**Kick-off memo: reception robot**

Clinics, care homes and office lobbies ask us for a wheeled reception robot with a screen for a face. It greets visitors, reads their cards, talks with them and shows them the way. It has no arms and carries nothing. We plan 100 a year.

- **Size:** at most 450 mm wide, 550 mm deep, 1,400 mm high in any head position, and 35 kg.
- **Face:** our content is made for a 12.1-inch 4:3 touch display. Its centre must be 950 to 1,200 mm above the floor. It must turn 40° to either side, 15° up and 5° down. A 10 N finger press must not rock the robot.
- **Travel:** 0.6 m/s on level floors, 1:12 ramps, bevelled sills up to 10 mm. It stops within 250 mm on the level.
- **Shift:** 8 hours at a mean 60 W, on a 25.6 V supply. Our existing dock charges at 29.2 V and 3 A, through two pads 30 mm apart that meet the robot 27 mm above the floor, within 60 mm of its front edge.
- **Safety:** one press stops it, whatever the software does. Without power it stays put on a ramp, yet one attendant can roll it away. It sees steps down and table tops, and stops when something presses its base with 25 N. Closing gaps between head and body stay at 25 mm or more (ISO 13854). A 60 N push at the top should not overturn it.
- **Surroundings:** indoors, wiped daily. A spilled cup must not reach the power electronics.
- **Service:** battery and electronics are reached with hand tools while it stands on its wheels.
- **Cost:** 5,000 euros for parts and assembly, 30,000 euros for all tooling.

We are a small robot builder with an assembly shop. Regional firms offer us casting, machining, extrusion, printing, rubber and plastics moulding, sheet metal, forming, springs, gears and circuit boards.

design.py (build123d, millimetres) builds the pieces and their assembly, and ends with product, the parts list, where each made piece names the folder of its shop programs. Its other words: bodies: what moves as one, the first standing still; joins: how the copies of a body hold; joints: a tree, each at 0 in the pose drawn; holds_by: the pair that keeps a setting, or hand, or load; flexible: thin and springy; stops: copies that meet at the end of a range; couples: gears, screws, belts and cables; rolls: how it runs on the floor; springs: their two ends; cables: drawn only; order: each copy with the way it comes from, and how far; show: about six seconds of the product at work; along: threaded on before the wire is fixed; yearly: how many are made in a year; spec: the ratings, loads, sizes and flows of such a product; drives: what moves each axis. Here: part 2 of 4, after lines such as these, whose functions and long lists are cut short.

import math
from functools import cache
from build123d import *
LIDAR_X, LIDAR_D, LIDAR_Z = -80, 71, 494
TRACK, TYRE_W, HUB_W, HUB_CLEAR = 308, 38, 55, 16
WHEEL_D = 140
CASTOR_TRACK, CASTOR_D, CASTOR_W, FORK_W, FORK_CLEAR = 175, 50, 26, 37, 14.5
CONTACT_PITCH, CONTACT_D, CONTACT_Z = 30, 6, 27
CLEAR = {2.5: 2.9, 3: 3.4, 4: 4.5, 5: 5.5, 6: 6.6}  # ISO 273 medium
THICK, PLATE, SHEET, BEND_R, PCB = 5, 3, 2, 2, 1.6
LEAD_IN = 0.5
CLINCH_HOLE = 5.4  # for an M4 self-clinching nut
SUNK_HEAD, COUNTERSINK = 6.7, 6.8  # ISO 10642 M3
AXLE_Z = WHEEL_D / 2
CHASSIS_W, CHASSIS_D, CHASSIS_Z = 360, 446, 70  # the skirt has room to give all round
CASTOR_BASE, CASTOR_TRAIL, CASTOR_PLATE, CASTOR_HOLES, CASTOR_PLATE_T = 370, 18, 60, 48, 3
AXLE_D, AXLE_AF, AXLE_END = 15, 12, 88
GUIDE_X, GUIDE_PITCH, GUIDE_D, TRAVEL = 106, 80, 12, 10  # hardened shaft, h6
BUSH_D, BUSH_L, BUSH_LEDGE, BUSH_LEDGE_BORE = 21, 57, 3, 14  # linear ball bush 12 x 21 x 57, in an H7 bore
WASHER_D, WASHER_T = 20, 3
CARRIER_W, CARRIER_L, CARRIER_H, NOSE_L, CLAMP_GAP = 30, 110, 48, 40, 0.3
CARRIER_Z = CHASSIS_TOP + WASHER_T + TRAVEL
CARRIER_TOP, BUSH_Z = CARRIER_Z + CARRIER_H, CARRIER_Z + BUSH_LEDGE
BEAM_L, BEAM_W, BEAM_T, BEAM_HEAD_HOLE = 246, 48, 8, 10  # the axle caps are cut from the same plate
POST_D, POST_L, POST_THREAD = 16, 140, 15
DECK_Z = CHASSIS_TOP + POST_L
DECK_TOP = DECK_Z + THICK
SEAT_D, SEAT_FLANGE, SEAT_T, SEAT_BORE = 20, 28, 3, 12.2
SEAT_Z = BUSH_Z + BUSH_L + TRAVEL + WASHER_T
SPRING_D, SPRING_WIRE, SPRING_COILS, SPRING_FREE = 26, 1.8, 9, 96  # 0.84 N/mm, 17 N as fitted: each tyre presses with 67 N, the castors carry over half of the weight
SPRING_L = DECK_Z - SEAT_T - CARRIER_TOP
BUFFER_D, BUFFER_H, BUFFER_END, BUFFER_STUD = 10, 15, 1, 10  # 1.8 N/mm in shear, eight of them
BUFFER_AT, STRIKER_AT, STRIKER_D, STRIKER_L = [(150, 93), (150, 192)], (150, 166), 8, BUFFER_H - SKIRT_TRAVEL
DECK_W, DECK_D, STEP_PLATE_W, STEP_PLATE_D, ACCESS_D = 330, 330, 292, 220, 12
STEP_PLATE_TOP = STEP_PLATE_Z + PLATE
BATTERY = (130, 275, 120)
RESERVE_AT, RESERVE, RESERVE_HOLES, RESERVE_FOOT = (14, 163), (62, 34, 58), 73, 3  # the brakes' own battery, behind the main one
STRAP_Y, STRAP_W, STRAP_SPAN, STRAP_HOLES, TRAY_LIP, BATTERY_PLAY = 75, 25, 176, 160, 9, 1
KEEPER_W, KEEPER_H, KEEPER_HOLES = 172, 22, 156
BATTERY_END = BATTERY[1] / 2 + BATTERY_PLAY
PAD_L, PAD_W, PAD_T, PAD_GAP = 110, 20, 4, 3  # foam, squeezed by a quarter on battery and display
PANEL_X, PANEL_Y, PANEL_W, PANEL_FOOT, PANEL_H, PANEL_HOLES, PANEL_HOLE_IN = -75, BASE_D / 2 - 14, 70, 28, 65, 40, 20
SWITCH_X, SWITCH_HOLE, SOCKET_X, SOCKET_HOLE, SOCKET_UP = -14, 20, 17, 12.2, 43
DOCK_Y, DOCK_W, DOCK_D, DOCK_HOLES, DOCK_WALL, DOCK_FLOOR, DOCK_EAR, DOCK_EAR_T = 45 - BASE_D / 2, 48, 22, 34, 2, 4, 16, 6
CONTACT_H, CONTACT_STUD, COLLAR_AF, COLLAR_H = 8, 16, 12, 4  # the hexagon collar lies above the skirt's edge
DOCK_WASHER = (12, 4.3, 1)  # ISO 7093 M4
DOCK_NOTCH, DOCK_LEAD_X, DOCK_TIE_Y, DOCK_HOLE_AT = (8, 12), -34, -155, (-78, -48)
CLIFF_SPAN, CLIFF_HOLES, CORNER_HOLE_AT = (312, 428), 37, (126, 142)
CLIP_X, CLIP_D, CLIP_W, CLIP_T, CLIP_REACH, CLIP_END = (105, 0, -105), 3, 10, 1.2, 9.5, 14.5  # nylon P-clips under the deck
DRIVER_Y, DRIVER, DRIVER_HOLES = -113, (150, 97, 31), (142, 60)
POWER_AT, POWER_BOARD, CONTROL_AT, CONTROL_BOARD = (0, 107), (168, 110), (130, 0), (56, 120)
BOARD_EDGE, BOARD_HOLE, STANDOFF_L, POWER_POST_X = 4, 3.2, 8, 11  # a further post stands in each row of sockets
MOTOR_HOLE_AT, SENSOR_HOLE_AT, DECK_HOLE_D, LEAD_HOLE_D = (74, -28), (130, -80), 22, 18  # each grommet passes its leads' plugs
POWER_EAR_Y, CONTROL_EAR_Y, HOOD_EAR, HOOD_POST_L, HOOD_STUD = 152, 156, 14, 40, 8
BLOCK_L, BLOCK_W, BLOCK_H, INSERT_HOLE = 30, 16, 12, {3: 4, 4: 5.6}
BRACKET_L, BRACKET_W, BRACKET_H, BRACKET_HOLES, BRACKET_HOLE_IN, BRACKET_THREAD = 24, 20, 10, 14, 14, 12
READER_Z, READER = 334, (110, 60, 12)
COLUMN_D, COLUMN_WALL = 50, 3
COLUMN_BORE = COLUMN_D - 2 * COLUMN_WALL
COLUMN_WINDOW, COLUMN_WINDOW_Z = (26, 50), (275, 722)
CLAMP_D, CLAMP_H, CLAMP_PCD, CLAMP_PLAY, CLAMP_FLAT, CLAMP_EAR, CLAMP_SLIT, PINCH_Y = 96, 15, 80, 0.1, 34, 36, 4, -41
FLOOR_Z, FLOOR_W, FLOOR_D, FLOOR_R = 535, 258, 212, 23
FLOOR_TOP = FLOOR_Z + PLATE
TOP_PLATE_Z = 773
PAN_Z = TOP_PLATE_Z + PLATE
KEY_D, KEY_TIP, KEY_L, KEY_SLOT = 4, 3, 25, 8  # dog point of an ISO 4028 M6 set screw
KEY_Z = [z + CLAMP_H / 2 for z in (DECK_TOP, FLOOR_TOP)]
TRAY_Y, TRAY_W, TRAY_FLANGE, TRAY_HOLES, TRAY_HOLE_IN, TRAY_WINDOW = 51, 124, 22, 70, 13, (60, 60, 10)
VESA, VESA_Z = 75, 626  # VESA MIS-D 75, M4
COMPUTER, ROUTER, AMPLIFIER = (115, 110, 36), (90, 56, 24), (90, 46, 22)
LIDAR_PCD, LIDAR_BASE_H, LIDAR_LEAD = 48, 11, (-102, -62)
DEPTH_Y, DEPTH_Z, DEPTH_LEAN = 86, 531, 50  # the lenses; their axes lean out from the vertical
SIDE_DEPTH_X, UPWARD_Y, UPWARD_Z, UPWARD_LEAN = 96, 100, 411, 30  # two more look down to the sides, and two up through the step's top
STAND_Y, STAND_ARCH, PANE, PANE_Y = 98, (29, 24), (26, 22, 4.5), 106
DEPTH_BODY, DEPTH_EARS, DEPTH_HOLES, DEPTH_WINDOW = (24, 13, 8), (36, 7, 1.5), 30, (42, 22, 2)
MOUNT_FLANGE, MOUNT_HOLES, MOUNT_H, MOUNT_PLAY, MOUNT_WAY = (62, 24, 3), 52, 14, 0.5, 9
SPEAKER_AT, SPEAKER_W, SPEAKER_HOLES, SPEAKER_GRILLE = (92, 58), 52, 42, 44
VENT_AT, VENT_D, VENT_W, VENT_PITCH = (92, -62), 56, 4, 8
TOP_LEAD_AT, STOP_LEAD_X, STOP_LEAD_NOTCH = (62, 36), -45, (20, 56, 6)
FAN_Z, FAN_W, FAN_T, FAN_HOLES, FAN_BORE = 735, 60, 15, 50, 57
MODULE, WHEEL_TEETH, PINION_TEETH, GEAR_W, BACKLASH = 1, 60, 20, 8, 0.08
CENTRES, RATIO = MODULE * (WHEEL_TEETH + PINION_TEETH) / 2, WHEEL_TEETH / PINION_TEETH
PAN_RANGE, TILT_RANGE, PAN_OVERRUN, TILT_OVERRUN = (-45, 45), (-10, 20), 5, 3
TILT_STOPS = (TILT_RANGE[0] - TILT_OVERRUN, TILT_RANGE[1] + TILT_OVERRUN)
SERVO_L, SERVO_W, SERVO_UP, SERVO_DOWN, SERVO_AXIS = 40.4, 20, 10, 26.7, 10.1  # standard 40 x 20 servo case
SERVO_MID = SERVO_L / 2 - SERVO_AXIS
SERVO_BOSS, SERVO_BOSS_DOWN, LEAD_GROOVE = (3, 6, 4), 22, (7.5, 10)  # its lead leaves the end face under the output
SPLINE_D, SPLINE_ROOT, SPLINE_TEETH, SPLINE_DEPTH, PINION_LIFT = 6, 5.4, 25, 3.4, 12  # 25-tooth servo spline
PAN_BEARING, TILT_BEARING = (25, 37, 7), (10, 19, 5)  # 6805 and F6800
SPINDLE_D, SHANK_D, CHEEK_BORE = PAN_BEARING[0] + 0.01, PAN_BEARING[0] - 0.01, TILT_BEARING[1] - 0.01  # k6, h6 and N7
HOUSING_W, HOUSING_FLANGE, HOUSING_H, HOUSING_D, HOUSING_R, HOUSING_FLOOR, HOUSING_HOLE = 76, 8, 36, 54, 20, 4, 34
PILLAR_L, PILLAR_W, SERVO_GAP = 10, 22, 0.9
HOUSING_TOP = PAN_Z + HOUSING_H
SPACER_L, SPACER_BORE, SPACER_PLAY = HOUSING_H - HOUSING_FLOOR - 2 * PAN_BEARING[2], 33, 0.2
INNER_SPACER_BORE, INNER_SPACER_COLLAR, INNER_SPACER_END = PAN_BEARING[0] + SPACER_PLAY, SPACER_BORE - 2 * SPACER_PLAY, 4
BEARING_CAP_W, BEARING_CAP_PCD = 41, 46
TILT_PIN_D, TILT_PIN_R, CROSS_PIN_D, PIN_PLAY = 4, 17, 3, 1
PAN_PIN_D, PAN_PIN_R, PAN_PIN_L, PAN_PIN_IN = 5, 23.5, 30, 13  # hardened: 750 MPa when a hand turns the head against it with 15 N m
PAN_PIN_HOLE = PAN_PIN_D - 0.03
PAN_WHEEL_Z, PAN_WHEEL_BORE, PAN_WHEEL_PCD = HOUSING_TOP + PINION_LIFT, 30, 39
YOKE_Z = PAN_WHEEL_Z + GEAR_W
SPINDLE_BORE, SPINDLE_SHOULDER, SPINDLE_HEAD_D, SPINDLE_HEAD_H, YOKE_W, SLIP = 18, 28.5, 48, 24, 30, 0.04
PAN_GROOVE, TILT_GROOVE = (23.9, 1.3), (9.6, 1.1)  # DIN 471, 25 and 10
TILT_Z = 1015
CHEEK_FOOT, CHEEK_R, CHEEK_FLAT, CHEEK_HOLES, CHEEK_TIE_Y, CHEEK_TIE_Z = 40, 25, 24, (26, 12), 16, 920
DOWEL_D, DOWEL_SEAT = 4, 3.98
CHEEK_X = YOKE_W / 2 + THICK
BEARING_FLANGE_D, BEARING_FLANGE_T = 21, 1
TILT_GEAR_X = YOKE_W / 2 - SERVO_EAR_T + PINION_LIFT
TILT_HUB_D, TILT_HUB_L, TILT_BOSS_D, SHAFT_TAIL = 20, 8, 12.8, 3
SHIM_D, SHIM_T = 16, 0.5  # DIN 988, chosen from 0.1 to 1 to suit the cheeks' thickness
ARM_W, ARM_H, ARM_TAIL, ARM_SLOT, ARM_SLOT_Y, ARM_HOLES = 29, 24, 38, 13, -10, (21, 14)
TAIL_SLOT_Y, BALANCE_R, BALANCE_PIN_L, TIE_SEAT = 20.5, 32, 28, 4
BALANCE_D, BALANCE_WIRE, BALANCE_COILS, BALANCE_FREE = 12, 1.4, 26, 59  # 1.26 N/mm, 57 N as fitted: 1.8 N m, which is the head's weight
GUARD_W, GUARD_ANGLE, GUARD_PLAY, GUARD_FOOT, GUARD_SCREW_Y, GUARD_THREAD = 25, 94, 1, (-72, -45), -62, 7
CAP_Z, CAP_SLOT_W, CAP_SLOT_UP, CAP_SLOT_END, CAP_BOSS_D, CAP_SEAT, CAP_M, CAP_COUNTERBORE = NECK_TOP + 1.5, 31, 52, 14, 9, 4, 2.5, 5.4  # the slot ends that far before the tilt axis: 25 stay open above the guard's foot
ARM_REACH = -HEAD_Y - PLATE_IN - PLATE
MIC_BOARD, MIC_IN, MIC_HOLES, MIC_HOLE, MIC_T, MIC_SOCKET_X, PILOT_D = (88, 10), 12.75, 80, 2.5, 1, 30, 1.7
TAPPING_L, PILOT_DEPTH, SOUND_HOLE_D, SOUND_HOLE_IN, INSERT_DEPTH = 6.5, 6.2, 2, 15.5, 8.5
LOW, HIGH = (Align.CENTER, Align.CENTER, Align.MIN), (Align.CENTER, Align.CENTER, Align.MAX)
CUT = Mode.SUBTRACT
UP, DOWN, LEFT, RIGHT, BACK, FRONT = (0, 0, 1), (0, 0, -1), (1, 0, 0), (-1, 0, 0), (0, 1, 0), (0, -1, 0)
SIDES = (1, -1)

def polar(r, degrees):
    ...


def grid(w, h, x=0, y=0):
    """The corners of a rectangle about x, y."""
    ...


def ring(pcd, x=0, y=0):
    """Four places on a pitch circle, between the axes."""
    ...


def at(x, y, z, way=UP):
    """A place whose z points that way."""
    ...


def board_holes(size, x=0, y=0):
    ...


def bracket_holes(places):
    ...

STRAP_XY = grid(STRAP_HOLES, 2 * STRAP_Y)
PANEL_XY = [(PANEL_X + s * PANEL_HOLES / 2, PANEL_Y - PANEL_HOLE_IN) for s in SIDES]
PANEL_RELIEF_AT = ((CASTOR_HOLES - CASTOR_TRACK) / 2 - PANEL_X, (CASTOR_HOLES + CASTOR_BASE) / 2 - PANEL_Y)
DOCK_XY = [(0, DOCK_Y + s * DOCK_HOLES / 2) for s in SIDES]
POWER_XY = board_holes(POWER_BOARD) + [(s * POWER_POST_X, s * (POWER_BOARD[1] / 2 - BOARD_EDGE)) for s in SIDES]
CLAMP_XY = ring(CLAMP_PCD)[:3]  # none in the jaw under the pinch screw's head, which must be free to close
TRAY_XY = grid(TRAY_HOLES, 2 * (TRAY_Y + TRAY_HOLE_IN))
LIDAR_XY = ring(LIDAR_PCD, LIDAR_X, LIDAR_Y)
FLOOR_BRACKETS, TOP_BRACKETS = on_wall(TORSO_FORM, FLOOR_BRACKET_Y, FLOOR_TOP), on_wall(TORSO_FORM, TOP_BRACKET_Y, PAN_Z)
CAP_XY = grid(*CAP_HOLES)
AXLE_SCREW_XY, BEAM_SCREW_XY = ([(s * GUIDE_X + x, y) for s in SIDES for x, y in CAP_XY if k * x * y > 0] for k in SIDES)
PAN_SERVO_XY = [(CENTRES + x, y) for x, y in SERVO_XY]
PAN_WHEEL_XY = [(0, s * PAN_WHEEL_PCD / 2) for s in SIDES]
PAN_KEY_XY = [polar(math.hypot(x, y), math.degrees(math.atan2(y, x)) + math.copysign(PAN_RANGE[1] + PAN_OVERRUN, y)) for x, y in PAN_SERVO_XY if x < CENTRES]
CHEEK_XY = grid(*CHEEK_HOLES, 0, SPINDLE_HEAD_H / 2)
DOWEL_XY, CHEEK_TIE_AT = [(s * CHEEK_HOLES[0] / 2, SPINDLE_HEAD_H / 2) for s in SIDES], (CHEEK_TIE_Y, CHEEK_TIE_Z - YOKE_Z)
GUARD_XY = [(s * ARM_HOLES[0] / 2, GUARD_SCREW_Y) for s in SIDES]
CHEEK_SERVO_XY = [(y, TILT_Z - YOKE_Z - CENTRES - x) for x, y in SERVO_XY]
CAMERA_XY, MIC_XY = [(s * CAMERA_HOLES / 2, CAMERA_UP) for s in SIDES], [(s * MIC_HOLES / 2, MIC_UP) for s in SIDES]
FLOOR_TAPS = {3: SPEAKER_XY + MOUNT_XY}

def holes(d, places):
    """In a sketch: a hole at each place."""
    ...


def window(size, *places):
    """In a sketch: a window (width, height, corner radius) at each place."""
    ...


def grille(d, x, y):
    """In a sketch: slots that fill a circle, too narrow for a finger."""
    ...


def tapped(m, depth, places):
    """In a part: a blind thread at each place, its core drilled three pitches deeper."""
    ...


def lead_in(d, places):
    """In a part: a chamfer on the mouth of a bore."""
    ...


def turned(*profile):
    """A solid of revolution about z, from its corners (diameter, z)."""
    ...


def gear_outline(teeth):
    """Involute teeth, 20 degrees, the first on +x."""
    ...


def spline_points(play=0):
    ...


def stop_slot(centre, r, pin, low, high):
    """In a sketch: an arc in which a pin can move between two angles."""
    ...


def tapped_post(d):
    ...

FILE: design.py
def make_post():
    return tapped_post(POST_D)


def make_guide_post():
    return tapped_post(GUIDE_D)


def make_spring_seat():  # guides the spring, and ends the wheel's upward travel
    length = DECK_Z - SEAT_Z
    with BuildPart() as seat:
        Cylinder(SEAT_D / 2, length, align=LOW)
        chamfer(seat.edges().sort_by(Axis.Z)[0], 2 * LEAD_IN)
        with Locations((0, 0, length)):
            Cylinder(SEAT_FLANGE / 2, SEAT_T, align=HIGH)
        Hole(SEAT_BORE / 2)
    return seat.part


def tube(outside, bore, length):
    with BuildPart() as part:
        Cylinder(outside / 2, length, align=LOW)
        Hole(bore / 2)
    return part.part


def make_suspension_spring():
    return tube(SPRING_D, SPRING_D - 2 * SPRING_WIRE, SPRING_L)


def make_stop_washer():  # stretched over the guide post
    return tube(WASHER_D, GUIDE_D - 0.3, WASHER_T)


NOSE_Z = -AXLE_AF / 2 + CLAMP_GAP
AXLE_SLOT, CAP_THREAD = AXLE_D + 0.2, 13


def make_wheel_carrier():  # its origin is on the axle
    with BuildPart() as carrier:
        with Locations((0, 0, CARRIER_Z - AXLE_Z)):
            Box(CARRIER_W, CARRIER_L, CARRIER_H, align=LOW)
            Box(CARRIER_W, NOSE_L, CARRIER_Z - AXLE_Z - NOSE_Z, align=HIGH)
        with Locations((0, 0, AXLE_AF / 2)):  # the axle's upper flat lies on the floor of this slot
            Box(CARRIER_W, AXLE_SLOT, AXLE_AF, align=HIGH, mode=CUT)
        with Locations(*[(0, s * GUIDE_PITCH / 2, BUSH_Z - AXLE_Z) for s in SIDES]):
            Cylinder(BUSH_D / 2, CARRIER_H, align=LOW, mode=CUT)
            Hole(BUSH_LEDGE_BORE / 2)
        lead_in(BUSH_D, [at(0, s * GUIDE_PITCH / 2, CARRIER_TOP - AXLE_Z) for s in SIDES])
        lead_in(BUSH_LEDGE_BORE, [at(0, s * GUIDE_PITCH / 2, CARRIER_Z - AXLE_Z, DOWN) for s in SIDES])
        tapped(5, CAP_THREAD, [at(x, y, NOSE_Z, DOWN) for x, y in CAP_XY])
    return carrier.part


def make_axle_cap():
    with BuildPart() as cap:
        with BuildSketch():
            RectangleRounded(CARRIER_W, NOSE_L + 2, 3)
            holes(CLEAR[5], CAP_XY)
        extrude(amount=BEAM_T)
    return cap.part


def make_axle_beam():  # both wheels rise and fall as one, so the robot leans on their track and not on the castors'
    with BuildPart() as beam:
        with BuildSketch():
            RectangleRounded(BEAM_L, BEAM_W, 5)
            holes(CLEAR[5], BEAM_SCREW_XY)
            holes(BEAM_HEAD_HOLE, AXLE_SCREW_XY)
        extrude(amount=BEAM_T)
    return beam.part


def bent(plane, width, *corners):
    """Sheet bent along the corners of its middle line, width across that plane."""
    with BuildPart() as part:
        with BuildSketch(plane):
            with BuildLine() as middle:
                FilletPolyline(*corners, radius=BEND_R + SHEET / 2)
                offset(amount=SHEET / 2, side=Side.BOTH, kind=Kind.ARC)
            make_face()
            for end, before in ((corners[0], corners[1]), (corners[-1], corners[-2])):  # square ends
                with Locations(Vector(end) + (Vector(end) - Vector(before)).normalized() * SHEET):
                    Rectangle(2 * SHEET, 2 * SHEET, mode=CUT)
        extrude(amount=width / 2, both=True)
    return part.part


def make_battery_tray():  # open to the front: the battery slides in under the straps
    end = BATTERY_END + SHEET / 2
    with BuildPart() as tray:
        add(bent(Plane.YZ, BATTERY[0], (-BATTERY[1] / 2, SHEET / 2), (end, SHEET / 2), (end, TRAY_LIP)))
        with BuildSketch():  # ears under the straps
            with GridLocations(0, 2 * STRAP_Y, 1, 2):
                RectangleRounded(STRAP_SPAN, STRAP_W, 3)
            holes(CLEAR[4], STRAP_XY)
        extrude(amount=SHEET)
    return tray.part


STRAP_LEG, STRAP_TOP = BATTERY[0] / 2 + BATTERY_PLAY / 2 + SHEET / 2, BATTERY[2] + PAD_GAP + SHEET / 2


def make_battery_strap():
    half = [(STRAP_LEG, STRAP_TOP), (STRAP_LEG, SHEET / 2), (STRAP_SPAN / 2, SHEET / 2)]
    with BuildPart() as strap:
        add(bent(Plane.XZ, STRAP_W, *[(-x, z) for x, z in half[::-1]], *half))
        with GridLocations(STRAP_HOLES, 0, 2, 1):
            Hole(CLEAR[4] / 2)
    return strap.part


def make_battery_keeper():
    with BuildPart() as keeper:
        with BuildSketch():
            RectangleRounded(KEEPER_W, KEEPER_H, 3, align=(Align.CENTER, Align.MIN))
            holes(CLEAR[3], [(s * KEEPER_HOLES / 2, BRACKET_H / 2) for s in SIDES])
        extrude(amount=PLATE)
    return keeper.part


def make_socket_panel():  # its face is y = 0
    with BuildPart() as panel:
        add(bent(Plane.YZ, PANEL_W, (-PANEL_FOOT, SHEET / 2), (-SHEET / 2, SHEET / 2), (-SHEET / 2, PANEL_H)))
        with Locations(*[(x - PANEL_X, y - PANEL_Y) for x, y in PANEL_XY]):
            Hole(CLEAR[4] / 2)
        with Locations(PANEL_RELIEF_AT):  # clears the tip of a castor's screw
            Hole(CLEAR[5] / 2)
        for x, d in ((SWITCH_X, SWITCH_HOLE), (SOCKET_X, SOCKET_HOLE)):
            with Locations(at(x, 0, SOCKET_UP, BACK)):
                Hole(d / 2)
    return panel.part


DOCK_H = CHASSIS_Z - CONTACT_Z - CONTACT_H


def make_dock_block():  # insulates the two charging contacts
    with BuildPart() as block:
        with BuildSketch():
            RectangleRounded(DOCK_W, DOCK_D, 5)
        extrude(amount=DOCK_H)
        with BuildSketch(Plane.XY.offset(DOCK_H)):
            SlotOverall(DOCK_HOLES + DOCK_EAR, DOCK_EAR, rotation=90)
            holes(CLEAR[4], [(x, y - DOCK_Y) for x, y in DOCK_XY])
        extrude(amount=-DOCK_EAR_T)
        with BuildSketch(Plane.XY.offset(DOCK_FLOOR)):
            RectangleRounded(DOCK_W - 2 * DOCK_WALL, DOCK_D - 2 * DOCK_WALL, 3)
        extrude(amount=DOCK_H, mode=CUT)
        with Locations((-DOCK_W / 2, 0, DOCK_H)):  # the leads are laid in from above
            Box(4 * DOCK_WALL, *DOCK_NOTCH, align=HIGH, mode=CUT)
        with GridLocations(CONTACT_PITCH, 0, 2, 1):
            Hole(CLEAR[4] / 2)
    return block.part


def make_dock_contact():  # a washer and a nut hold it in the block; its tag is clamped between that nut and a second, with no plastic between
    with BuildPart() as contact:
        with BuildSketch():
            RegularPolygon(COLLAR_AF / 2, 6, major_radius=False)
        extrude(amount=-COLLAR_H)
        Cylinder(CONTACT_D / 2, CONTACT_H, align=HIGH)
        Cylinder(2, CONTACT_STUD, align=LOW)
        circles = contact.edges().filter_by(GeomType.CIRCLE).sort_by(Axis.Z)
        chamfer([circles[0], circles[-1]], LEAD_IN)
    return contact.part


def make_column():  # turned to h8 over its whole length, so that the clamps slide on and close
    with BuildPart() as column:
        Cylinder(COLUMN_D / 2, TOP_PLATE_Z - DECK_TOP, align=LOW)
        chamfer(column.edges().filter_by(GeomType.CIRCLE), LEAD_IN)
        Hole(COLUMN_BORE / 2)
        with BuildSketch(Plane.XZ):  # cable windows, to the rear
            with Locations(*[(0, z - DECK_TOP) for z in COLUMN_WINDOW_Z]):
                SlotOverall(*COLUMN_WINDOW[::-1], rotation=90)
        extrude(amount=-COLUMN_D, mode=CUT)
        with BuildSketch(Plane.YZ):  # two keyways in line set the torso square to the wheels
            with Locations(*[(0, z - DECK_TOP) for z in KEY_Z]):
                SlotOverall(KEY_SLOT, KEY_D, rotation=90)
        extrude(amount=-COLUMN_D, mode=CUT)
    return column.part


def clamp_outline():
    with BuildSketch() as outline:
        Circle(CLAMP_D / 2)
        with Locations((0, -CLAMP_FLAT)):
            Rectangle(CLAMP_D, CLAMP_D, align=(Align.CENTER, Align.MAX), mode=CUT)
        with Locations((0, -CLAMP_D / 2)):
            RectangleRounded(CLAMP_EAR, CLAMP_D / 2, 2, align=(Align.CENTER, Align.MIN))
        fillet([v for v in outline.vertices() if abs(v.Y + CLAMP_FLAT) < 0.01], 2.5)
    return outline.sketch


def make_column_clamp():
    with BuildPart() as clamp:
        with BuildSketch():
            add(clamp_outline())
            holes(COLUMN_D + CLAMP_PLAY, [(0, 0)])
            holes(6, CLAMP_XY)
            Rectangle(CLAMP_SLIT, CLAMP_D, align=(Align.CENTER, Align.MAX), mode=CUT)
        extrude(amount=CLAMP_H)
        lead_in(COLUMN_D + CLAMP_PLAY, [at(0, 0, CLAMP_H), at(0, 0, 0, DOWN)])
        for way, d in ((RIGHT, CLEAR[6]), (LEFT, 6)):  # the pinch screw passes one ear and draws the other
            with Locations(at(0, PINCH_Y, CLAMP_H / 2, way)):
                Cylinder(d / 2, CLAMP_EAR / 2, align=HIGH, mode=CUT)
        with Locations(at(0, 0, CLAMP_H / 2, RIGHT)):  # for the key screw
            Cylinder(3, CLAMP_D, align=LOW, mode=CUT)
    return clamp.part


def make_torso_floor():
    with BuildPart() as floor:
        with BuildSketch():
            RectangleRounded(FLOOR_W, FLOOR_D, FLOOR_R)
            holes(COLUMN_D + 1, [(0, 0)])
            holes(CLEAR[6], CLAMP_XY)
            holes(CLEAR[4], TRAY_XY)
            holes(CLEAR[3], LIDAR_XY + bracket_holes(FLOOR_BRACKETS))
            holes(LEAD_HOLE_D, [LIDAR_LEAD])
            holes(3, FLOOR_TAPS[3])
            window(DEPTH_WINDOW, *[(0, s * DEPTH_Y) for s in SIDES])
            window((DEPTH_WINDOW[1], DEPTH_WINDOW[0], DEPTH_WINDOW[2]), *[(s * SIDE_DEPTH_X, 0) for s in SIDES])
            grille(VENT_D, *VENT_AT)
            for s in SIDES:
                grille(SPEAKER_GRILLE, s * SPEAKER_AT[0], SPEAKER_AT[1])
        extrude(amount=PLATE)
    return floor.part


def make_torso_top_plate():  # lies on the column's end
    with BuildPart() as plate:
        with BuildSketch():
            RectangleRounded(FLOOR_W, FLOOR_D, FLOOR_R)
            window(STOP_LEAD_NOTCH, (STOP_LEAD_X, FLOOR_D / 2))
            holes(COLUMN_BORE, [(0, 0)])
            holes(CLEAR[6], CLAMP_XY)
            holes(CLEAR[4], TRAY_XY)
            holes(CLEAR[3], bracket_holes(TOP_BRACKETS))
            holes(LEAD_HOLE_D, [TOP_LEAD_AT])
        extrude(amount=PLATE)
    return plate.part


LENS = Plane((0, 0, DEPTH_Z - FLOOR_TOP), x_dir=LEFT, z_dir=(0, *polar(1, -90 - DEPTH_LEAN))).location  # in its mount
UPWARD_LENS = Pos(0, STAND_Y - UPWARD_Y, UPWARD_Z - STEP_PLATE_TOP) * Rot(UPWARD_LEAN, 0, 0)  # in its stand


def sensor_holder(lens, low, high):
    """A flange on z = 0, and a block between two heights with a seat for a depth sensor."""
    with BuildPart() as holder:
        with BuildSketch():
            RectangleRounded(*MOUNT_FLANGE)
            holes(CLEAR[3], [(s * MOUNT_HOLES / 2, 0) for s in SIDES])
        extrude(amount=PLATE)
        with BuildSketch(Plane.XY.offset(low)):
            RectangleRounded(DEPTH_WINDOW[0] - 2 * MOUNT_PLAY, DEPTH_WINDOW[1] - 2 * MOUNT_PLAY, DEPTH_WINDOW[2])
        extrude(amount=high - low)
        with Locations(lens * Pos(0, 0, -DEPTH_BODY[2])):
            with Locations((0, DEPTH_BODY[1] / 2 + MOUNT_PLAY)):
                Box(DEPTH_EARS[0] + 2 * MOUNT_PLAY, 2 * MOUNT_H, 2 * MOUNT_H, align=(Align.CENTER, Align.MAX, Align.MIN), mode=CUT)
            Cylinder(MOUNT_WAY / 2, 2 * MOUNT_H, align=HIGH, mode=CUT)
            with GridLocations(DEPTH_HOLES, 0, 2, 1):
                Cylinder(PILOT_D / 2, MOUNT_H, align=HIGH, mode=CUT)
    return holder.part


def make_sensor_mount():  # hangs in a window of the torso floor, whose top is z = 0, and aims a depth sensor at the floor
    with BuildPart() as mount:
        add(sensor_holder(LENS, -MOUNT_H / 2, MOUNT_H / 2))
        with Locations((0, 0, PLATE)):  # the column's key screw and its driver pass here
            Box(MOUNT_WAY + 1, MOUNT_FLANGE[1], MOUNT_H, align=LOW, mode=CUT)
    return mount.part


def make_sensor_stand():  # on the step plate; it aims a depth sensor up through the step's pane, at table tops
    with BuildPart() as stand:
        add(sensor_holder(UPWARD_LENS, 0, UPWARD_Z - STEP_PLATE_TOP))
        with Locations((0, 0, PLATE)):
            Box(STAND_ARCH[0], MOUNT_FLANGE[1], STAND_ARCH[1], align=LOW, mode=CUT)
    return stand.part


TRAY_H = TOP_PLATE_Z - FLOOR_TOP


def make_torso_tray():  # the back of its web is y = 0
    low, high = SHEET / 2, TRAY_H - SHEET / 2
    with BuildPart() as tray:
        add(bent(Plane.YZ, TRAY_W, (TRAY_FLANGE, low), (SHEET / 2, low), (SHEET / 2, high), (TRAY_FLANGE, high)))
        with Locations(*[(s * TRAY_HOLES / 2, TRAY_HOLE_IN) for s in SIDES]):
            Hole(CLINCH_HOLE / 2)
        with BuildSketch(Plane.XZ):
            with Locations(*grid(VESA, VESA, 0, VESA_Z - FLOOR_TOP)):
                Circle(CLEAR[4] / 2)
            with Locations((0, COLUMN_WINDOW_Z[1] - FLOOR_TOP)):
                RectangleRounded(*TRAY_WINDOW)
        extrude(amount=-SHEET, mode=CUT)
    return tray.part


# ---- Pan and tilt ----
SERVO_NEAR = CENTRES - SERVO_AXIS - SERVO_GAP
SERVO_FAR = CENTRES - SERVO_AXIS + SERVO_L + SERVO_GAP
SPIGOT_D, SPIGOT_H, SERVO_THREAD, PAN_PIN_DRILL = COLUMN_BORE - 0.2, 2.5, 8, 4.8


def make_pan_housing():
    with BuildPart() as housing:
        with BuildSketch() as flange:
            RectangleRounded(HOUSING_W, HOUSING_W, 10)
            RectangleRounded(SERVO_FAR + PILLAR_L, PILLAR_W, 2, align=(Align.MIN, Align.CENTER))
            fillet([v for v in flange.vertices() if abs(v.X - HOUSING_W / 2) < 0.01 and abs(v.Y) < PILLAR_W], 7)
            holes(CLEAR[6], CLAMP_XY)
        extrude(amount=HOUSING_FLANGE)
        with BuildSketch():  # the servo's ears lie on the barrel and on a pillar
            RectangleRounded(2 * SERVO_NEAR, HOUSING_D, HOUSING_R)
            with Locations((SERVO_FAR, 0)):
                RectangleRounded(PILLAR_L, PILLAR_W, 2, align=(Align.MIN, Align.CENTER))
        extrude(amount=HOUSING_H)
        Cylinder(SPIGOT_D / 2, SPIGOT_H, align=HIGH)
        Hole(HOUSING_HOLE / 2)
        with Locations((0, 0, HOUSING_FLOOR)):
            Cylinder(PAN_BEARING[1] / 2, HOUSING_H, align=LOW, mode=CUT)
        lead_in(PAN_BEARING[1], [at(0, 0, HOUSING_H)])
        with Locations((SERVO_NEAR, 0, HOUSING_H - SERVO_BOSS_DOWN)):  # room for the servo's lead, as the servo slides in from the front
            Box(2 * LEAD_GROOVE[0], HOUSING_D, LEAD_GROOVE[1], mode=CUT)
        tapped(4, SERVO_THREAD, [at(x, y, HOUSING_H) for x, y in PAN_SERVO_XY])
        tapped(3, SERVO_THREAD, [at(x, y, HOUSING_H) for x, y in ring(BEARING_CAP_PCD)])
        with Locations((-PAN_PIN_R, 0, HOUSING_H)):
            Cylinder(PAN_PIN_HOLE / 2, PAN_PIN_IN + 1, align=HIGH, mode=CUT)
            Cylinder(PAN_PIN_DRILL / 2, PAN_PIN_IN + 3, align=HIGH, mode=CUT)
    return housing.part


def make_bearing_spacer():
    return tube(PAN_BEARING[1] - SPACER_PLAY, SPACER_BORE, SPACER_L)


def make_inner_spacer():  # takes the press force from the upper inner ring to the lower, which is backed from below; its collar centres it
    ends, collar = (INNER_SPACER_END, SPACER_L - INNER_SPACER_END), INNER_SPACER_COLLAR
    with BuildPart() as spacer:
        add(turned((INNER_SPACER_BORE, 0), (SPINDLE_SHOULDER, 0), (SPINDLE_SHOULDER, ends[0]), (collar, ends[0]), (collar, ends[1]),
                   (SPINDLE_SHOULDER, ends[1]), (SPINDLE_SHOULDER, SPACER_L), (INNER_SPACER_BORE, SPACER_L)))
        lead_in(INNER_SPACER_BORE, [at(0, 0, SPACER_L)])
    return spacer.part


def make_bearing_cap():
    with BuildPart() as cap:
        with BuildSketch():
            RectangleRounded(BEARING_CAP_W, BEARING_CAP_W, 4)
            holes(HOUSING_HOLE, [(0, 0)])
            holes(CLEAR[3], ring(BEARING_CAP_PCD))
        extrude(amount=SHEET)
    return cap.part


SPINDLE_END, SPINDLE_SEAT, SPINDLE_GROOVE = PAN_Z - YOKE_Z, HOUSING_TOP - YOKE_Z, PAN_Z + HOUSING_FLOOR - YOKE_Z
SPINDLE_THREAD = 9

def make_pan_spindle():  # z = 0 is the underside of its head
    with BuildPart() as spindle:
        Cylinder(SPINDLE_HEAD_D / 2, SPINDLE_HEAD_H, align=LOW)
        Box(YOKE_W, SPINDLE_HEAD_D, SPINDLE_HEAD_H, align=LOW, mode=Mode.INTERSECT)
        for d, end in ((PAN_WHEEL_BORE - SLIP, -GEAR_W - 1), (SPINDLE_SHOULDER, SPINDLE_SEAT), (SPINDLE_D, SPINDLE_SEAT - PAN_BEARING[2]), (SHANK_D, SPINDLE_END)):
            Cylinder(d / 2, -end, align=HIGH)
        chamfer(spindle.edges().sort_by(Axis.Z)[0], LEAD_IN)
        with BuildSketch(Plane.XY.offset(SPINDLE_GROOVE)):
            Circle(PAN_BEARING[0])
            Circle(PAN_GROOVE[0] / 2, mode=CUT)
        extrude(amount=-PAN_GROOVE[1], mode=CUT)
        Hole(SPINDLE_BORE / 2)
        lead_in(SPINDLE_BORE, [at(0, 0, SPINDLE_HEAD_H), at(0, 0, SPINDLE_END, DOWN)])
        tapped(4, SPINDLE_THREAD, [at(x, y, 0, DOWN) for x, y in PAN_WHEEL_XY])
        tapped(4, SPINDLE_THREAD - 1, [at(way[0] * YOKE_W / 2, y, z, way) for way in (LEFT, RIGHT) for y, z in CHEEK_XY])
        with Locations(*[at(0, y, z, LEFT) for y, z in DOWEL_XY]):
            Hole(DOWEL_SEAT / 2)
    return spindle.part


PAN_SLOT = (180 + PAN_RANGE[0] - PAN_OVERRUN, 180 + PAN_RANGE[1] + PAN_OVERRUN)


def make_pan_wheel():
    with BuildPart() as wheel:
        with BuildSketch():
            add(gear_outline(WHEEL_TEETH))
            holes(PAN_WHEEL_BORE, [(0, 0)])
            holes(CLEAR[4], PAN_WHEEL_XY)
            holes(CLEAR[3], PAN_KEY_XY)  # at each stop, a key reaches one of the servo's inner screws
            stop_slot((0, 0), PAN_PIN_R, PAN_PIN_D, *PAN_SLOT)
        extrude(amount=GEAR_W)
        lead_in(PAN_WHEEL_BORE, [at(0, 0, GEAR_W)])
    return wheel.part


def make_pinion():
    with BuildPart() as pinion:
        with BuildSketch():
            add(gear_outline(PINION_TEETH))
            holes(CLEAR[3], [(0, 0)])
        extrude(amount=GEAR_W)
        with BuildSketch():
            Polygon(*spline_points(), align=None)
        extrude(amount=SPLINE_DEPTH, mode=CUT)
    return pinion.part


CHEEK_AXIS = TILT_Z - YOKE_Z


def make_cheek():  # x is to the robot's rear, y up; both cheeks stand on the same two dowels, which line up their bearings
    with BuildPart() as cheek:
        with BuildSketch():
            Polygon((-CHEEK_FOOT / 2, 0), (CHEEK_FOOT / 2, 0), (CHEEK_R, CHEEK_AXIS), (-CHEEK_R, CHEEK_AXIS), align=None)
            with Locations((0, CHEEK_AXIS)):
                Circle(CHEEK_R)
                with Locations((0, CHEEK_FLAT)):
                    Rectangle(CHEEK_R, CHEEK_R, align=(Align.CENTER, Align.MIN), mode=CUT)
            holes(CHEEK_BORE, [(0, CHEEK_AXIS)])
            stop_slot((0, CHEEK_AXIS), TILT_PIN_R, TILT_PIN_D, -TILT_STOPS[1], -TILT_STOPS[0])
            window((SERVO_W + 1, SERVO_L + 0.6, 1), (0, CHEEK_AXIS - CENTRES - SERVO_MID))
            holes(4, CHEEK_SERVO_XY)
            holes(CLEAR[4], CHEEK_XY + [CHEEK_TIE_AT])
            holes(DOWEL_D, DOWEL_XY)
        extrude(amount=THICK)
        tapped(CAP_M, SERVO_THREAD, [at(0, CHEEK_AXIS + CHEEK_FLAT, THICK / 2, BACK)])
    return cheek.part


BEARING_X = CHEEK_X + BEARING_FLANGE_T
CIRCLIP_X = -BEARING_X - SHIM_T
SHAFT_ENDS = (CIRCLIP_X - SHAFT_TAIL, TILT_GEAR_X + GEAR_W + TILT_HUB_L)
WHEEL_PIN_X = TILT_GEAR_X + GEAR_W + TILT_HUB_L / 2
TILT_SHAFT_D = TILT_BEARING[0] - 0.01


def make_tilt_shaft():  # z = 0 is the robot's middle
    with BuildPart() as shaft:
        with Locations((0, 0, SHAFT_ENDS[0])):
            Cylinder(TILT_SHAFT_D / 2, SHAFT_ENDS[1] - SHAFT_ENDS[0], align=LOW)
        chamfer(shaft.edges().filter_by(GeomType.CIRCLE), LEAD_IN)
        with BuildSketch(Plane.XY.offset(CIRCLIP_X)):
            Circle(TILT_BEARING[0])
            Circle(TILT_GROOVE[0] / 2, mode=CUT)
        extrude(amount=-TILT_GROOVE[1], mode=CUT)
        with Locations(*[at(0, 0, z, BACK) for z in (0, WHEEL_PIN_X)]):
            Hole(CROSS_PIN_D / 2)
    return shaft.part


def make_tilt_wheel():
    with BuildPart() as wheel:
        with BuildSketch():
            add(gear_outline(WHEEL_TEETH))
        extrude(amount=GEAR_W)
        Cylinder(TILT_HUB_D / 2, GEAR_W + TILT_HUB_L, align=LOW)
        Cylinder(TILT_BOSS_D / 2, TILT_GEAR_X - BEARING_X, align=HIGH)  # bears on the inner ring
        Hole(TILT_BEARING[0] / 2)
        lead_in(TILT_BEARING[0], [at(0, 0, GEAR_W + TILT_HUB_L)])
        with Locations(at(0, 0, WHEEL_PIN_X - TILT_GEAR_X, BACK)):
            Hole(CROSS_PIN_D / 2)
    return wheel.part


def make_tilt_arm():  # forked at both ends: the head's cables run between the prongs, and the balance spring hangs in the tail
    with BuildPart() as arm:
        with BuildSketch():
            with Locations((0, ARM_TAIL)):
                Rectangle(ARM_W, ARM_TAIL + ARM_REACH, align=(Align.CENTER, Align.MAX))
            with Locations((0, ARM_SLOT_Y)):
                SlotOverall(2 * ARM_REACH, ARM_SLOT, rotation=90, align=(Align.MAX, Align.CENTER), mode=CUT)
            with Locations((0, TAIL_SLOT_Y)):
                SlotOverall(2 * ARM_TAIL, ARM_SLOT, rotation=90, align=(Align.MIN, Align.CENTER), mode=CUT)
            holes(CROSS_PIN_D, [(0, 0)])
        extrude(amount=ARM_H / 2, both=True)
        for y, d in ((0, TILT_BEARING[0]), (TILT_PIN_R, TILT_PIN_D), (BALANCE_R, TILT_PIN_D)):
            with Locations(at(0, y, 0, LEFT)):
                Hole(d / 2)
        lead_in(TILT_BEARING[0], [at(ARM_W / 2, 0, 0, LEFT)])
        tapped(4, SPINDLE_THREAD, [at(x, -ARM_REACH, z, FRONT) for x, z in grid(*ARM_HOLES)])
        tapped(3, GUARD_THREAD, [at(x, y, ARM_H / 2) for x, y in GUARD_XY])
    return arm.part


BALANCE_PINS = (Vector(0, CHEEK_TIE_Y, CHEEK_TIE_Z), Vector(0, BALANCE_R, TILT_Z))
BALANCE_WAY = (BALANCE_PINS[1] - BALANCE_PINS[0]).normalized()
BALANCE_ENDS = (BALANCE_PINS[0] - BALANCE_WAY * (TIE_SEAT + BALANCE_WIRE / 2), BALANCE_PINS[1] + BALANCE_WAY * (TILT_PIN_D + BALANCE_WIRE) / 2)
BALANCE_L = (BALANCE_ENDS[1] - BALANCE_ENDS[0]).length


def make_balance_spring():  # hooked on the cheek tie and on the pin in the arm's tail
    return tube(BALANCE_D, BALANCE_D - 2 * BALANCE_WIRE, BALANCE_L)


# ---- Boards ----
def bare_board(size, thickness, hole, places):
    with BuildPart() as board:
        with BuildSketch():
            Rectangle(*size)
            holes(hole, places)
        extrude(amount=thickness)
    return board.part


def make_power_board():
    return bare_board(POWER_BOARD, PCB, BOARD_HOLE, POWER_XY)


def make_controller_board():
    return bare_board(CONTROL_BOARD, PCB, BOARD_HOLE, board_holes(CONTROL_BOARD))


def make_microphone_board():
    return bare_board(MIC_BOARD, MIC_T, MIC_HOLE, [(x, 0) for x, y in MIC_XY])


# ---- Standard parts ----
HEADS = {"ISO7380": {3: (5.7, 1.65, 2), 4: (7.6, 2.2, 2.5), 5: (9.5, 2.75, 3), 6: (10.5, 3.3, 4)},
         "ISO4762": {2.5: (4.5, 2.5, 2), 5: (8.5, 5, 4), 6: (10, 6, 5)}}  # across, high, key


@cache
def make_screw(name):
    standard, size = name.split()
    m, length = map(float, size[1:].split("x"))
    if standard == "ISO10642":
        return make_countersunk_screw(m, length)
    across, high, key = HEADS[standard][m]
    with BuildPart() as screw:
        with BuildSketch(Plane.XZ):
            with BuildLine():
                Polyline((key * 0.6, high), (0, high), (0, -length), (m * 0.4, -length), (m / 2, m * 0.1 - length), (m / 2, 0), (across / 2, 0), (across / 2, high * 0.15))
                if standard == "ISO7380":
                    RadiusArc((across / 2, high * 0.15), (key * 0.6, high), -across * 0.6)
                else:
                    Polyline((across / 2, high * 0.15), (across / 2, high * 0.9), (across * 0.45, high), (key * 0.6, high))
            make_face()
        revolve(axis=Axis.Z)
        with BuildSketch(Plane.XY.offset(high)):
            RegularPolygon(key / 2, 6, major_radius=False)
        extrude(amount=-high * 0.55, mode=CUT)
    return screw.part


def make_countersunk_screw(m, length):
    with BuildPart() as screw:
        add(turned((0, 0), (SUNK_HEAD, 0), (m, (m - SUNK_HEAD) / 2), (m, m * 0.1 - length), (m * 0.8, -length), (0, -length)))
        with BuildSketch():
            RegularPolygon(1, 6, major_radius=False)
        extrude(amount=-1.1, mode=CUT)
    return screw.part


def make_key_screw():  # z = 0 is the shoulder behind its dog point
    top, dog = KEY_L - KEY_TIP, KEY_D - SLIP
    with BuildPart() as screw:
        add(turned((0, -KEY_TIP), (dog, -KEY_TIP), (dog, 0), (6, 1), (6, top), (0, top)))
        with BuildSketch(Plane.XY.offset(top)):
            RegularPolygon(1.5, 6, major_radius=False)
        extrude(amount=-3.5, mode=CUT)
    return screw.part


def make_tapping_screw():
    with BuildPart() as screw:
        add(turned((0, 1.8), (2.8, 1.8), (4.2, 1), (4.2, 0), (2.2, 0), (2.2, 1.7 - TAPPING_L), (0.4, -TAPPING_L), (0, -TAPPING_L)))
        with Locations((0, 0, 1.8)):
            Box(2.2, 0.5, 2, mode=CUT)
            Box(0.5, 2.2, 2, mode=CUT)
    return screw.part


def hexagon(flats, length, bore):
    with BuildPart() as part:
        with BuildSketch():
            RegularPolygon(flats / 2, 6, major_radius=False)
            Circle(bore / 2, mode=CUT)
        extrude(amount=length)
    return part.part


NUT_H, STANDOFF_STUD, TAG_T = 3.2, 6, 0.8


def make_nut():  # with a nylon insert
    with BuildPart() as nut:
        add(hexagon(7, NUT_H, 4))
        add(turned((4, NUT_H), (6.6, NUT_H), (6.6, 4.5), (5.6, 5), (4, 5)))
    return nut.part


def make_contact_nut():
    return hexagon(7, NUT_H, 4)


def make_contact_washer():
    return tube(*DOCK_WASHER)


def make_striker():
    return tube(STRIKER_D, 4, STRIKER_L)


def make_buffer_rubber():
    return turned((0, BUFFER_END), (BUFFER_D, BUFFER_END), (BUFFER_D, BUFFER_H - BUFFER_END), (0, BUFFER_H - BUFFER_END))


def make_buffer_stud():  # z = 0 is its seat
    return turned((0, BUFFER_END), (BUFFER_D, BUFFER_END), (BUFFER_D, 0), (4, 0), (4, LEAD_IN - BUFFER_STUD), (4 - 2 * LEAD_IN, -BUFFER_STUD), (0, -BUFFER_STUD))


def make_cable_clip():  # drawn closed; its lead runs along y, and its screw stands at +x
    with BuildPart() as clip:
        with BuildSketch(Plane.XZ):
            Rectangle(CLIP_END, 2 * CLIP_T, align=Align.MIN)
            with Locations((0, CLIP_D / 2 + CLIP_T)):
                Circle(CLIP_D / 2 + CLIP_T)
                Circle(CLIP_D / 2, mode=CUT)
        extrude(amount=CLIP_W / 2, both=True)
        with Locations((CLIP_REACH, 0)):
            Hole(CLEAR[4] / 2)
    return clip.part


def make_cheek_tie():
    return hexagon(7, YOKE_W, 4)


def male_standoff(m, flats, length, stud, bore_depth):
    with BuildPart() as standoff:
        add(hexagon(flats, length, m))
        Cylinder(m / 2, length - bore_depth, align=LOW)
        Cylinder(m / 2, stud, align=HIGH)
    return standoff.part


def make_standoff():
    return male_standoff(3, 5.5, STANDOFF_L, STANDOFF_STUD, STANDOFF_STUD)


def make_hood_post():
    return male_standoff(4, 7, HOOD_POST_L, HOOD_STUD, HOOD_STUD)


def make_insert(m):
    return turned((m, 0), (INSERT_HOLE[m], 0), (INSERT_HOLE[m], -2 * m), (m, -2 * m))


def make_clinch_nut():
    return turned((4, 2), (7.9, 2), (7.9, 0), (CLINCH_HOLE, 0), (CLINCH_HOLE, -0.9), (4, -0.9))


def make_bush():
    with BuildPart() as bush:
        Cylinder((BUSH_D - 0.02) / 2, BUSH_L, align=LOW)
        chamfer(bush.edges().filter_by(GeomType.CIRCLE), 0.4)
        with Locations((0, 0, 0), (0, 0, BUSH_L)):  # the end seals lie a little inside the sleeve
            Cylinder(8.7, 1.2, mode=CUT)
        Hole(GUIDE_D / 2 + 0.02)
    return bush.part


def make_tilt_shim():
    return tube(SHIM_D, TILT_BEARING[0] + 0.1, SHIM_T)


def make_spring_pin(d, length):
    with BuildPart() as pin:
        Cylinder(d / 2, length)
        chamfer(pin.edges().filter_by(GeomType.CIRCLE), 0.3)
        Hole(0.3 * d)
        Box(0.3, d, length, align=(Align.CENTER, Align.MIN, Align.CENTER), mode=CUT)
    return pin.part


def make_dowel(d, length):
    with BuildPart() as pin:
        Cylinder(d / 2, length, align=LOW)
        chamfer(pin.edges().filter_by(GeomType.CIRCLE), LEAD_IN)
    return pin.part


def make_column_grommet():  # oval, as it lies on the tube
    width, height = COLUMN_WINDOW
    with BuildPart() as grommet:
        for outside, bore, lip in ((COLUMN_D + 3, COLUMN_D, 2), (COLUMN_D, COLUMN_BORE, 0), (COLUMN_BORE, COLUMN_BORE - 3, 0.8)):
            with BuildPart():
                Cylinder(outside / 2, 2 * height)
                Hole(bore / 2)
                with BuildSketch(Plane.XZ) as oval:
                    SlotOverall(height + 2 * lip, width + 2 * lip, rotation=90)
                    SlotOverall(height - 3, width - 3, rotation=90, mode=CUT)
                extrude(oval.sketch, amount=COLUMN_D, dir=BACK, mode=Mode.INTERSECT)
    return grommet.part


def make_grommet(hole, plate):
    bore, barb, lip = hole - 4, hole + 1.6, hole + 3
    return turned((bore, -1.5), (hole, -1.5), (barb, -0.5), (barb, 0), (hole, 0), (hole, plate), (lip, plate), (lip, plate + 1.5), (bore, plate + 1.5))


def make_access_plug():  # a grommet with a closed top
    with BuildPart() as plug:
        add(make_grommet(ACCESS_D, PLATE))
        with Locations((0, 0, PLATE)):
            Cylinder(ACCESS_D / 2, 1.5, align=LOW)
    return plug.part


def make_circlip(groove, rim):
    with BuildPart() as clip:
        with BuildSketch():
            Circle(groove[0] / 2 + rim)
            with Locations(*[polar(groove[0] / 2 + rim * 0.7, s * 400 / groove[0]) for s in SIDES]):
                Circle(rim * 0.7)
                Circle(rim * 0.3, mode=CUT)
            Circle(groove[0] / 2, mode=CUT)
            Polygon((0, 0), *[polar(groove[0], s * 280 / groove[0]) for s in (-1, 1)], align=None, mode=CUT)
        extrude(amount=0.1 - groove[1])
    return clip.part


def make_pan_inner_ring():
    return tube(28.8, PAN_BEARING[0], PAN_BEARING[2])


def make_pan_outer_ring():
    return tube(PAN_BEARING[1], 29.3, PAN_BEARING[2])


def make_tilt_inner_ring():  # z = 0 is the flange's seat
    top, end = BEARING_FLANGE_T, BEARING_FLANGE_T - TILT_BEARING[2]
    return turned((TILT_BEARING[0], top), (12.9, top), (12.9, end), (TILT_BEARING[0], end))


def make_tilt_outer_ring():
    top, end = BEARING_FLANGE_T, BEARING_FLANGE_T - TILT_BEARING[2]
    return turned((13.4, top - 0.3), (16.6, top - 0.3), (16.6, top), (BEARING_FLANGE_D, top), (BEARING_FLANGE_D, 0), (TILT_BEARING[1], 0), (TILT_BEARING[1], end), (13.4, end))


def make_solder_tag():
    with BuildPart() as tag:
        with BuildSketch():
            Circle(4)
            Rectangle(7, 4, align=(Align.MAX, Align.CENTER))
            Circle(2.15, mode=CUT)
        extrude(amount=TAG_T)
        with Locations((-7, 0)):
            Box(TAG_T, 4, 7, align=(Align.MIN, Align.CENTER, Align.MIN))
    return tag.part


# ---- Bought units ----
HUB_D, STATOR_D, STATOR_W, BRAKE_D, BRAKE_W, AXLE_BORE = WHEEL_D - 2 * HUB_CLEAR, 92, 44, 76, 18, 8


def make_hub_motor_stator():  # z points outward along the axle
    end, shoulder = AXLE_END - TRACK / 2, GUIDE_X + CARRIER_W / 2 - TRACK / 2
    with BuildPart() as stator:
        with Locations((0, 0, STATOR_W / 2)):
            Cylinder(STATOR_D / 2, STATOR_W - BRAKE_W, align=HIGH)
            Cylinder(BRAKE_D / 2, STATOR_W, align=HIGH)  # the spring-applied brake
        with Locations((0, 0, end)):
            Cylinder(AXLE_D / 2, HUB_W / 2 - 4 - end, align=LOW)
            Cylinder(AXLE_BORE / 2, 6, align=LOW, mode=CUT)  # the leads of motor and brake leave through the axle
            with GridLocations(0, AXLE_AF + 4, 1, 2):
                Box(AXLE_D, 4, shoulder - end, align=LOW, mode=CUT)
    return stator.part


def make_hub_motor_rotor():
    with BuildPart() as rotor:
        Cylinder(HUB_D / 2, HUB_W)
        fillet(rotor.edges().filter_by(GeomType.CIRCLE), 6)
        Cylinder(STATOR_D / 2 + 0.5, STATOR_W + 2, mode=CUT)
        with Locations((0, 0, HUB_W / 2 - 3)):
            Cylinder(AXLE_D / 2 + 0.1, HUB_W, align=HIGH, mode=CUT)
        with Locations((0, 0, HUB_W / 2)):  # the side cover's screws
            with PolarLocations(HUB_D / 2 - 12, 6):
                Cylinder(3, 3, mode=CUT)
    return rotor.part


def make_tyre():
    with BuildPart() as tyre:
        Cylinder(WHEEL_D / 2, TYRE_W)
        fillet(tyre.edges().filter_by(GeomType.CIRCLE), 2.5)
        Hole(HUB_D / 2)
    return tyre.part


CASTOR_AXLE, CASTOR_CROWN, FORK_T = CASTOR_D / 2 - CHASSIS_Z, -10, 3.5


def make_castor_plate():
    with BuildPart() as plate:
        with BuildSketch():
            RectangleRounded(CASTOR_PLATE, CASTOR_PLATE, 5)
            holes(CLEAR[5], grid(CASTOR_HOLES, CASTOR_HOLES))
        extrude(amount=-CASTOR_PLATE_T)
        under = CASTOR_CROWN - FORK_T - 0.2
        add(turned((0, -CASTOR_PLATE_T), (30, -CASTOR_PLATE_T), (37, -6.4), (8, -6.4), (8, under), (12, under), (9, under - 2), (0, under - 2)))  # race and king pin
    return plate.part


def make_castor_fork():
    with BuildPart() as fork:
        with BuildSketch(Plane.XZ):
            with Locations((0, CASTOR_CROWN - CHASSIS_Z)):
                RectangleRounded(FORK_W, 2 * CHASSIS_Z, 6)
                RectangleRounded(FORK_W - 2 * FORK_T, 2 * CHASSIS_Z - 2 * FORK_T, 6 - FORK_T, mode=CUT)
        extrude(amount=CASTOR_D, both=True)
        with BuildSketch(Plane.YZ):
            leg_r = CASTOR_D / 2 - FORK_CLEAR
            with Locations((CASTOR_TRAIL, CASTOR_AXLE)):
                Circle(leg_r)
            toe = [(CASTOR_TRAIL + u, CASTOR_AXLE + v) for u, v in (polar(leg_r, 225), polar(leg_r, 10))]
            Polygon((-20, CASTOR_CROWN), (-20, CASTOR_CROWN - 7), *toe, (20, CASTOR_CROWN), align=None)
        extrude(amount=CASTOR_D, both=True, mode=Mode.INTERSECT)
        with Locations((0, 0, CASTOR_CROWN)):
            Cone(18, 17, 3.4, align=LOW)
            Cylinder(4.1, 20, mode=CUT)
        with Locations(at(0, CASTOR_TRAIL, CASTOR_AXLE, LEFT)):
            Cylinder(3, FORK_W)
    return fork.part


def make_castor_wheel():
    with BuildPart() as wheel:
        Cylinder(CASTOR_D / 2, CASTOR_W)
        fillet(wheel.edges().filter_by(GeomType.CIRCLE), 4)
        with Locations(*[(0, 0, s * CASTOR_W / 2) for s in SIDES]):
            Cylinder(CASTOR_D / 3, 6, mode=CUT)
        Cylinder(7, FORK_W - 2 * FORK_T - 0.4)
        Hole(3.1)
    return wheel.part


def make_lidar_base():  # hangs from z = 0
    with BuildPart() as base:
        Cylinder(LIDAR_D / 2, LIDAR_BASE_H, align=HIGH)
        Cylinder(10, LIDAR_BASE_H + 8, align=HIGH)
        tapped(3, 6, [at(x, y, 0) for x, y in ring(LIDAR_PCD)])
    return base.part


def make_lidar_head():
    height = FLOOR_Z - LIDAR_Z
    with BuildPart() as head:
        with Locations((0, 0, -height)):
            Cylinder(LIDAR_D / 2, height - LIDAR_BASE_H - 0.5, align=LOW)
        chamfer(head.edges().sort_by(Axis.Z)[0], 0.8)
        Cylinder(10.1, LIDAR_BASE_H + 8.5, align=HIGH, mode=CUT)
        with Locations(*[at(s * 13, LIDAR_D / 2, 12 - height, BACK) for s in SIDES]):  # laser and receiver
            Cylinder(6, 9, align=HIGH, mode=CUT)
    return head.part


def case(size, r):
    with BuildPart() as part:
        Box(*size, align=LOW)
        fillet(part.edges().filter_by(Axis.Z), r)
    return part.part


def make_battery():
    with BuildPart() as battery:
        Box(*BATTERY, align=LOW)
        fillet(battery.edges(), 4)
    return battery.part


def make_reserve_battery():  # stands on two feet
    with BuildPart() as battery:
        with BuildSketch():
            RectangleRounded(RESERVE_HOLES + 11, RESERVE[1], 3)
            holes(CLEAR[4], [(s * RESERVE_HOLES / 2, 0) for s in SIDES])
        extrude(amount=RESERVE_FOOT)
        add(case(RESERVE, 3))
    return battery.part


DRIVER_BODY, DRIVER_FOOT = 130, 3


def make_wheel_driver():
    with BuildPart() as driver:
        with BuildSketch():
            RectangleRounded(*DRIVER[:2], 3)
            holes(CLEAR[4], grid(*DRIVER_HOLES))
        extrude(amount=DRIVER_FOOT)
        Box(DRIVER_BODY, *DRIVER[1:], align=LOW)
        with Locations((0, 0, DRIVER[2])):  # cooling ribs
            with GridLocations(9, 0, 12, 1):
                Box(5, DRIVER[1], 8, mode=CUT)
    return driver.part


CLIFF_EAR, CLIFF_PLUG = 1.5, (10, -8)


def make_cliff_sensor():  # hangs from z = 0 and looks down
    with BuildPart() as sensor:
        with BuildSketch():
            SlotOverall(44.5, 7.5)
            holes(3.2, [(s * CLIFF_HOLES / 2, 0) for s in SIDES])
        extrude(amount=-CLIFF_EAR)
        Box(29.5, 13, 12, align=HIGH)
        with Locations((0, CLIFF_PLUG[0], CLIFF_PLUG[1])):
            Box(10, 4, 5, align=(Align.CENTER, Align.MAX, Align.CENTER))
        with Locations(*[(s * 10, 0, -12) for s in SIDES]):
            Cylinder(3.5, 3)
    return sensor.part


def make_depth_sensor():  # z = 0 is its face; it looks along +z
    with BuildPart() as sensor:
        with BuildSketch(Plane.XY.offset(-DEPTH_BODY[2])):
            SlotOverall(*DEPTH_EARS[:2])
            holes(MIC_HOLE, [(s * DEPTH_HOLES / 2, 0) for s in SIDES])
        extrude(amount=DEPTH_EARS[2])
        Box(*DEPTH_BODY, align=HIGH)
        with GridLocations(4, 0, 2, 1):  # emitter and receiver
            Cylinder(1.2, 1, mode=CUT)
    return sensor.part


def make_card_reader():
    return case(READER, 5)


def tray_unit(size, places):
    with BuildPart() as unit:
        add(case(size, 5))
        tapped(4, 7, [at(x, y, 0, DOWN) for x, y in places])
        with Locations((0, 0, size[2])):  # cooling ribs
            with GridLocations(8, 0, int(size[0] // 8) - 2, 1):
                Box(4, size[1] - 12, 6, mode=CUT)
    return unit.part


VESA_ROW = [(s * VESA / 2, 0) for s in SIDES]


def make_computer():
    return tray_unit(COMPUTER, grid(VESA, VESA))


def make_router():
    return tray_unit(ROUTER, VESA_ROW)


def make_amplifier():
    return tray_unit(AMPLIFIER, VESA_ROW)


SPEAKER_FLANGE = 3


def make_speaker():  # faces down from z = 0
    with BuildPart() as speaker:
        with BuildSketch():
            RectangleRounded(SPEAKER_W, SPEAKER_W, 5)
            holes(CLEAR[3], grid(SPEAKER_HOLES, SPEAKER_HOLES))
        extrude(amount=SPEAKER_FLANGE)
        add(turned((0, 0), (47, 0), (47, 5), (32, 21), (40, 21), (40, 35), (0, 35)))
        add(turned((0, 0), (45, 0), (45, 3), (14, 13), (0, 10)), mode=CUT)
        with Locations((0, -22, 12)):  # terminals
            Box(14, 8, 2)
    return speaker.part


def make_fan_frame():
    with BuildPart() as frame:
        with BuildSketch():
            RectangleRounded(FAN_W, FAN_W, 4)
            holes(4.3, grid(FAN_HOLES, FAN_HOLES))
            holes(FAN_BORE, [(0, 0)])
        extrude(amount=FAN_T)
        Cylinder(14, 2.4, align=LOW)
        Cylinder(4, 10, align=LOW)
        with PolarLocations(21, 3):
            Box(16, 3, 2.4, align=LOW)
    return frame.part


def make_fan_rotor():
    with BuildPart() as rotor:
        with Locations((0, 0, 8.5)):
            Cylinder(14.5, 11)
            with PolarLocations(20.3, 7):
                Box(14, 13, 1, rotation=(40, 0, 0))
        Cylinder(4.1, 10.2, align=LOW, mode=CUT)
    return rotor.part


STOP_D, STOP_NECK, STOP_DEEP, STOP_TRAVEL, STOP_BLOCK = 22, 13, 47, 5, 38


def make_stop_body():
    return turned((0, -STOP_NECK), (STOP_D, -STOP_NECK), (STOP_D, 0), (29.5, 0), (29.5, 11), (18.3, 11), (18.3, 5), (0, 5))


def make_stop_head():
    with BuildPart() as head:
        with Locations((0, 0, 20)):
            Cylinder(20, 19, align=LOW)
        fillet(head.edges().sort_by(Axis.Z)[-1], 9.5)
        with Locations((0, 0, 5 + STOP_TRAVEL)):
            Cylinder(9, 20, align=LOW)
    return head.part


def make_stop_nut():
    return tube(29, STOP_D, 6)


def make_stop_contacts():
    with BuildPart() as contacts:
        with Locations((0, 0, -STOP_NECK)):
            Box(29.5, 29.5, 6, align=HIGH)
            with GridLocations(0, 10, 1, 2):
                Box(STOP_BLOCK, 9.7, STOP_DEEP - STOP_NECK, align=HIGH)
    return contacts.part


RELEASE_D, RELEASE_HEAD, RELEASE_KNOB, RELEASE_NECK, RELEASE_DEEP, RELEASE_TABS, RELEASE_TRAVEL = 16, 18, 12, 15, 33, 4, 2.5


def make_release_body():
    with BuildPart() as body:
        add(turned((0, -26), (14, -26), (14, -RELEASE_NECK), (RELEASE_D, -RELEASE_NECK), (RELEASE_D, 0), (RELEASE_HEAD, 0), (RELEASE_HEAD, 1.2), (RELEASE_HEAD - 1.6, 2),
                   (RELEASE_KNOB + 0.2, 2), (RELEASE_KNOB + 0.2, -0.6 - RELEASE_TRAVEL), (0, -0.6 - RELEASE_TRAVEL)))
        with Locations(*[(k * RELEASE_TABS, 0, -RELEASE_DEEP) for k in (-1, 0, 1)]):
            Box(0.5, 2.8, 7, align=LOW)
    return body.part


def make_release_button():
    return turned((0, -0.5), (RELEASE_KNOB, -0.5), (RELEASE_KNOB, 2), (RELEASE_KNOB - 0.6, 2.3), (0, 2.3))


def make_release_nut():
    return hexagon(RELEASE_HEAD, 3, RELEASE_D)
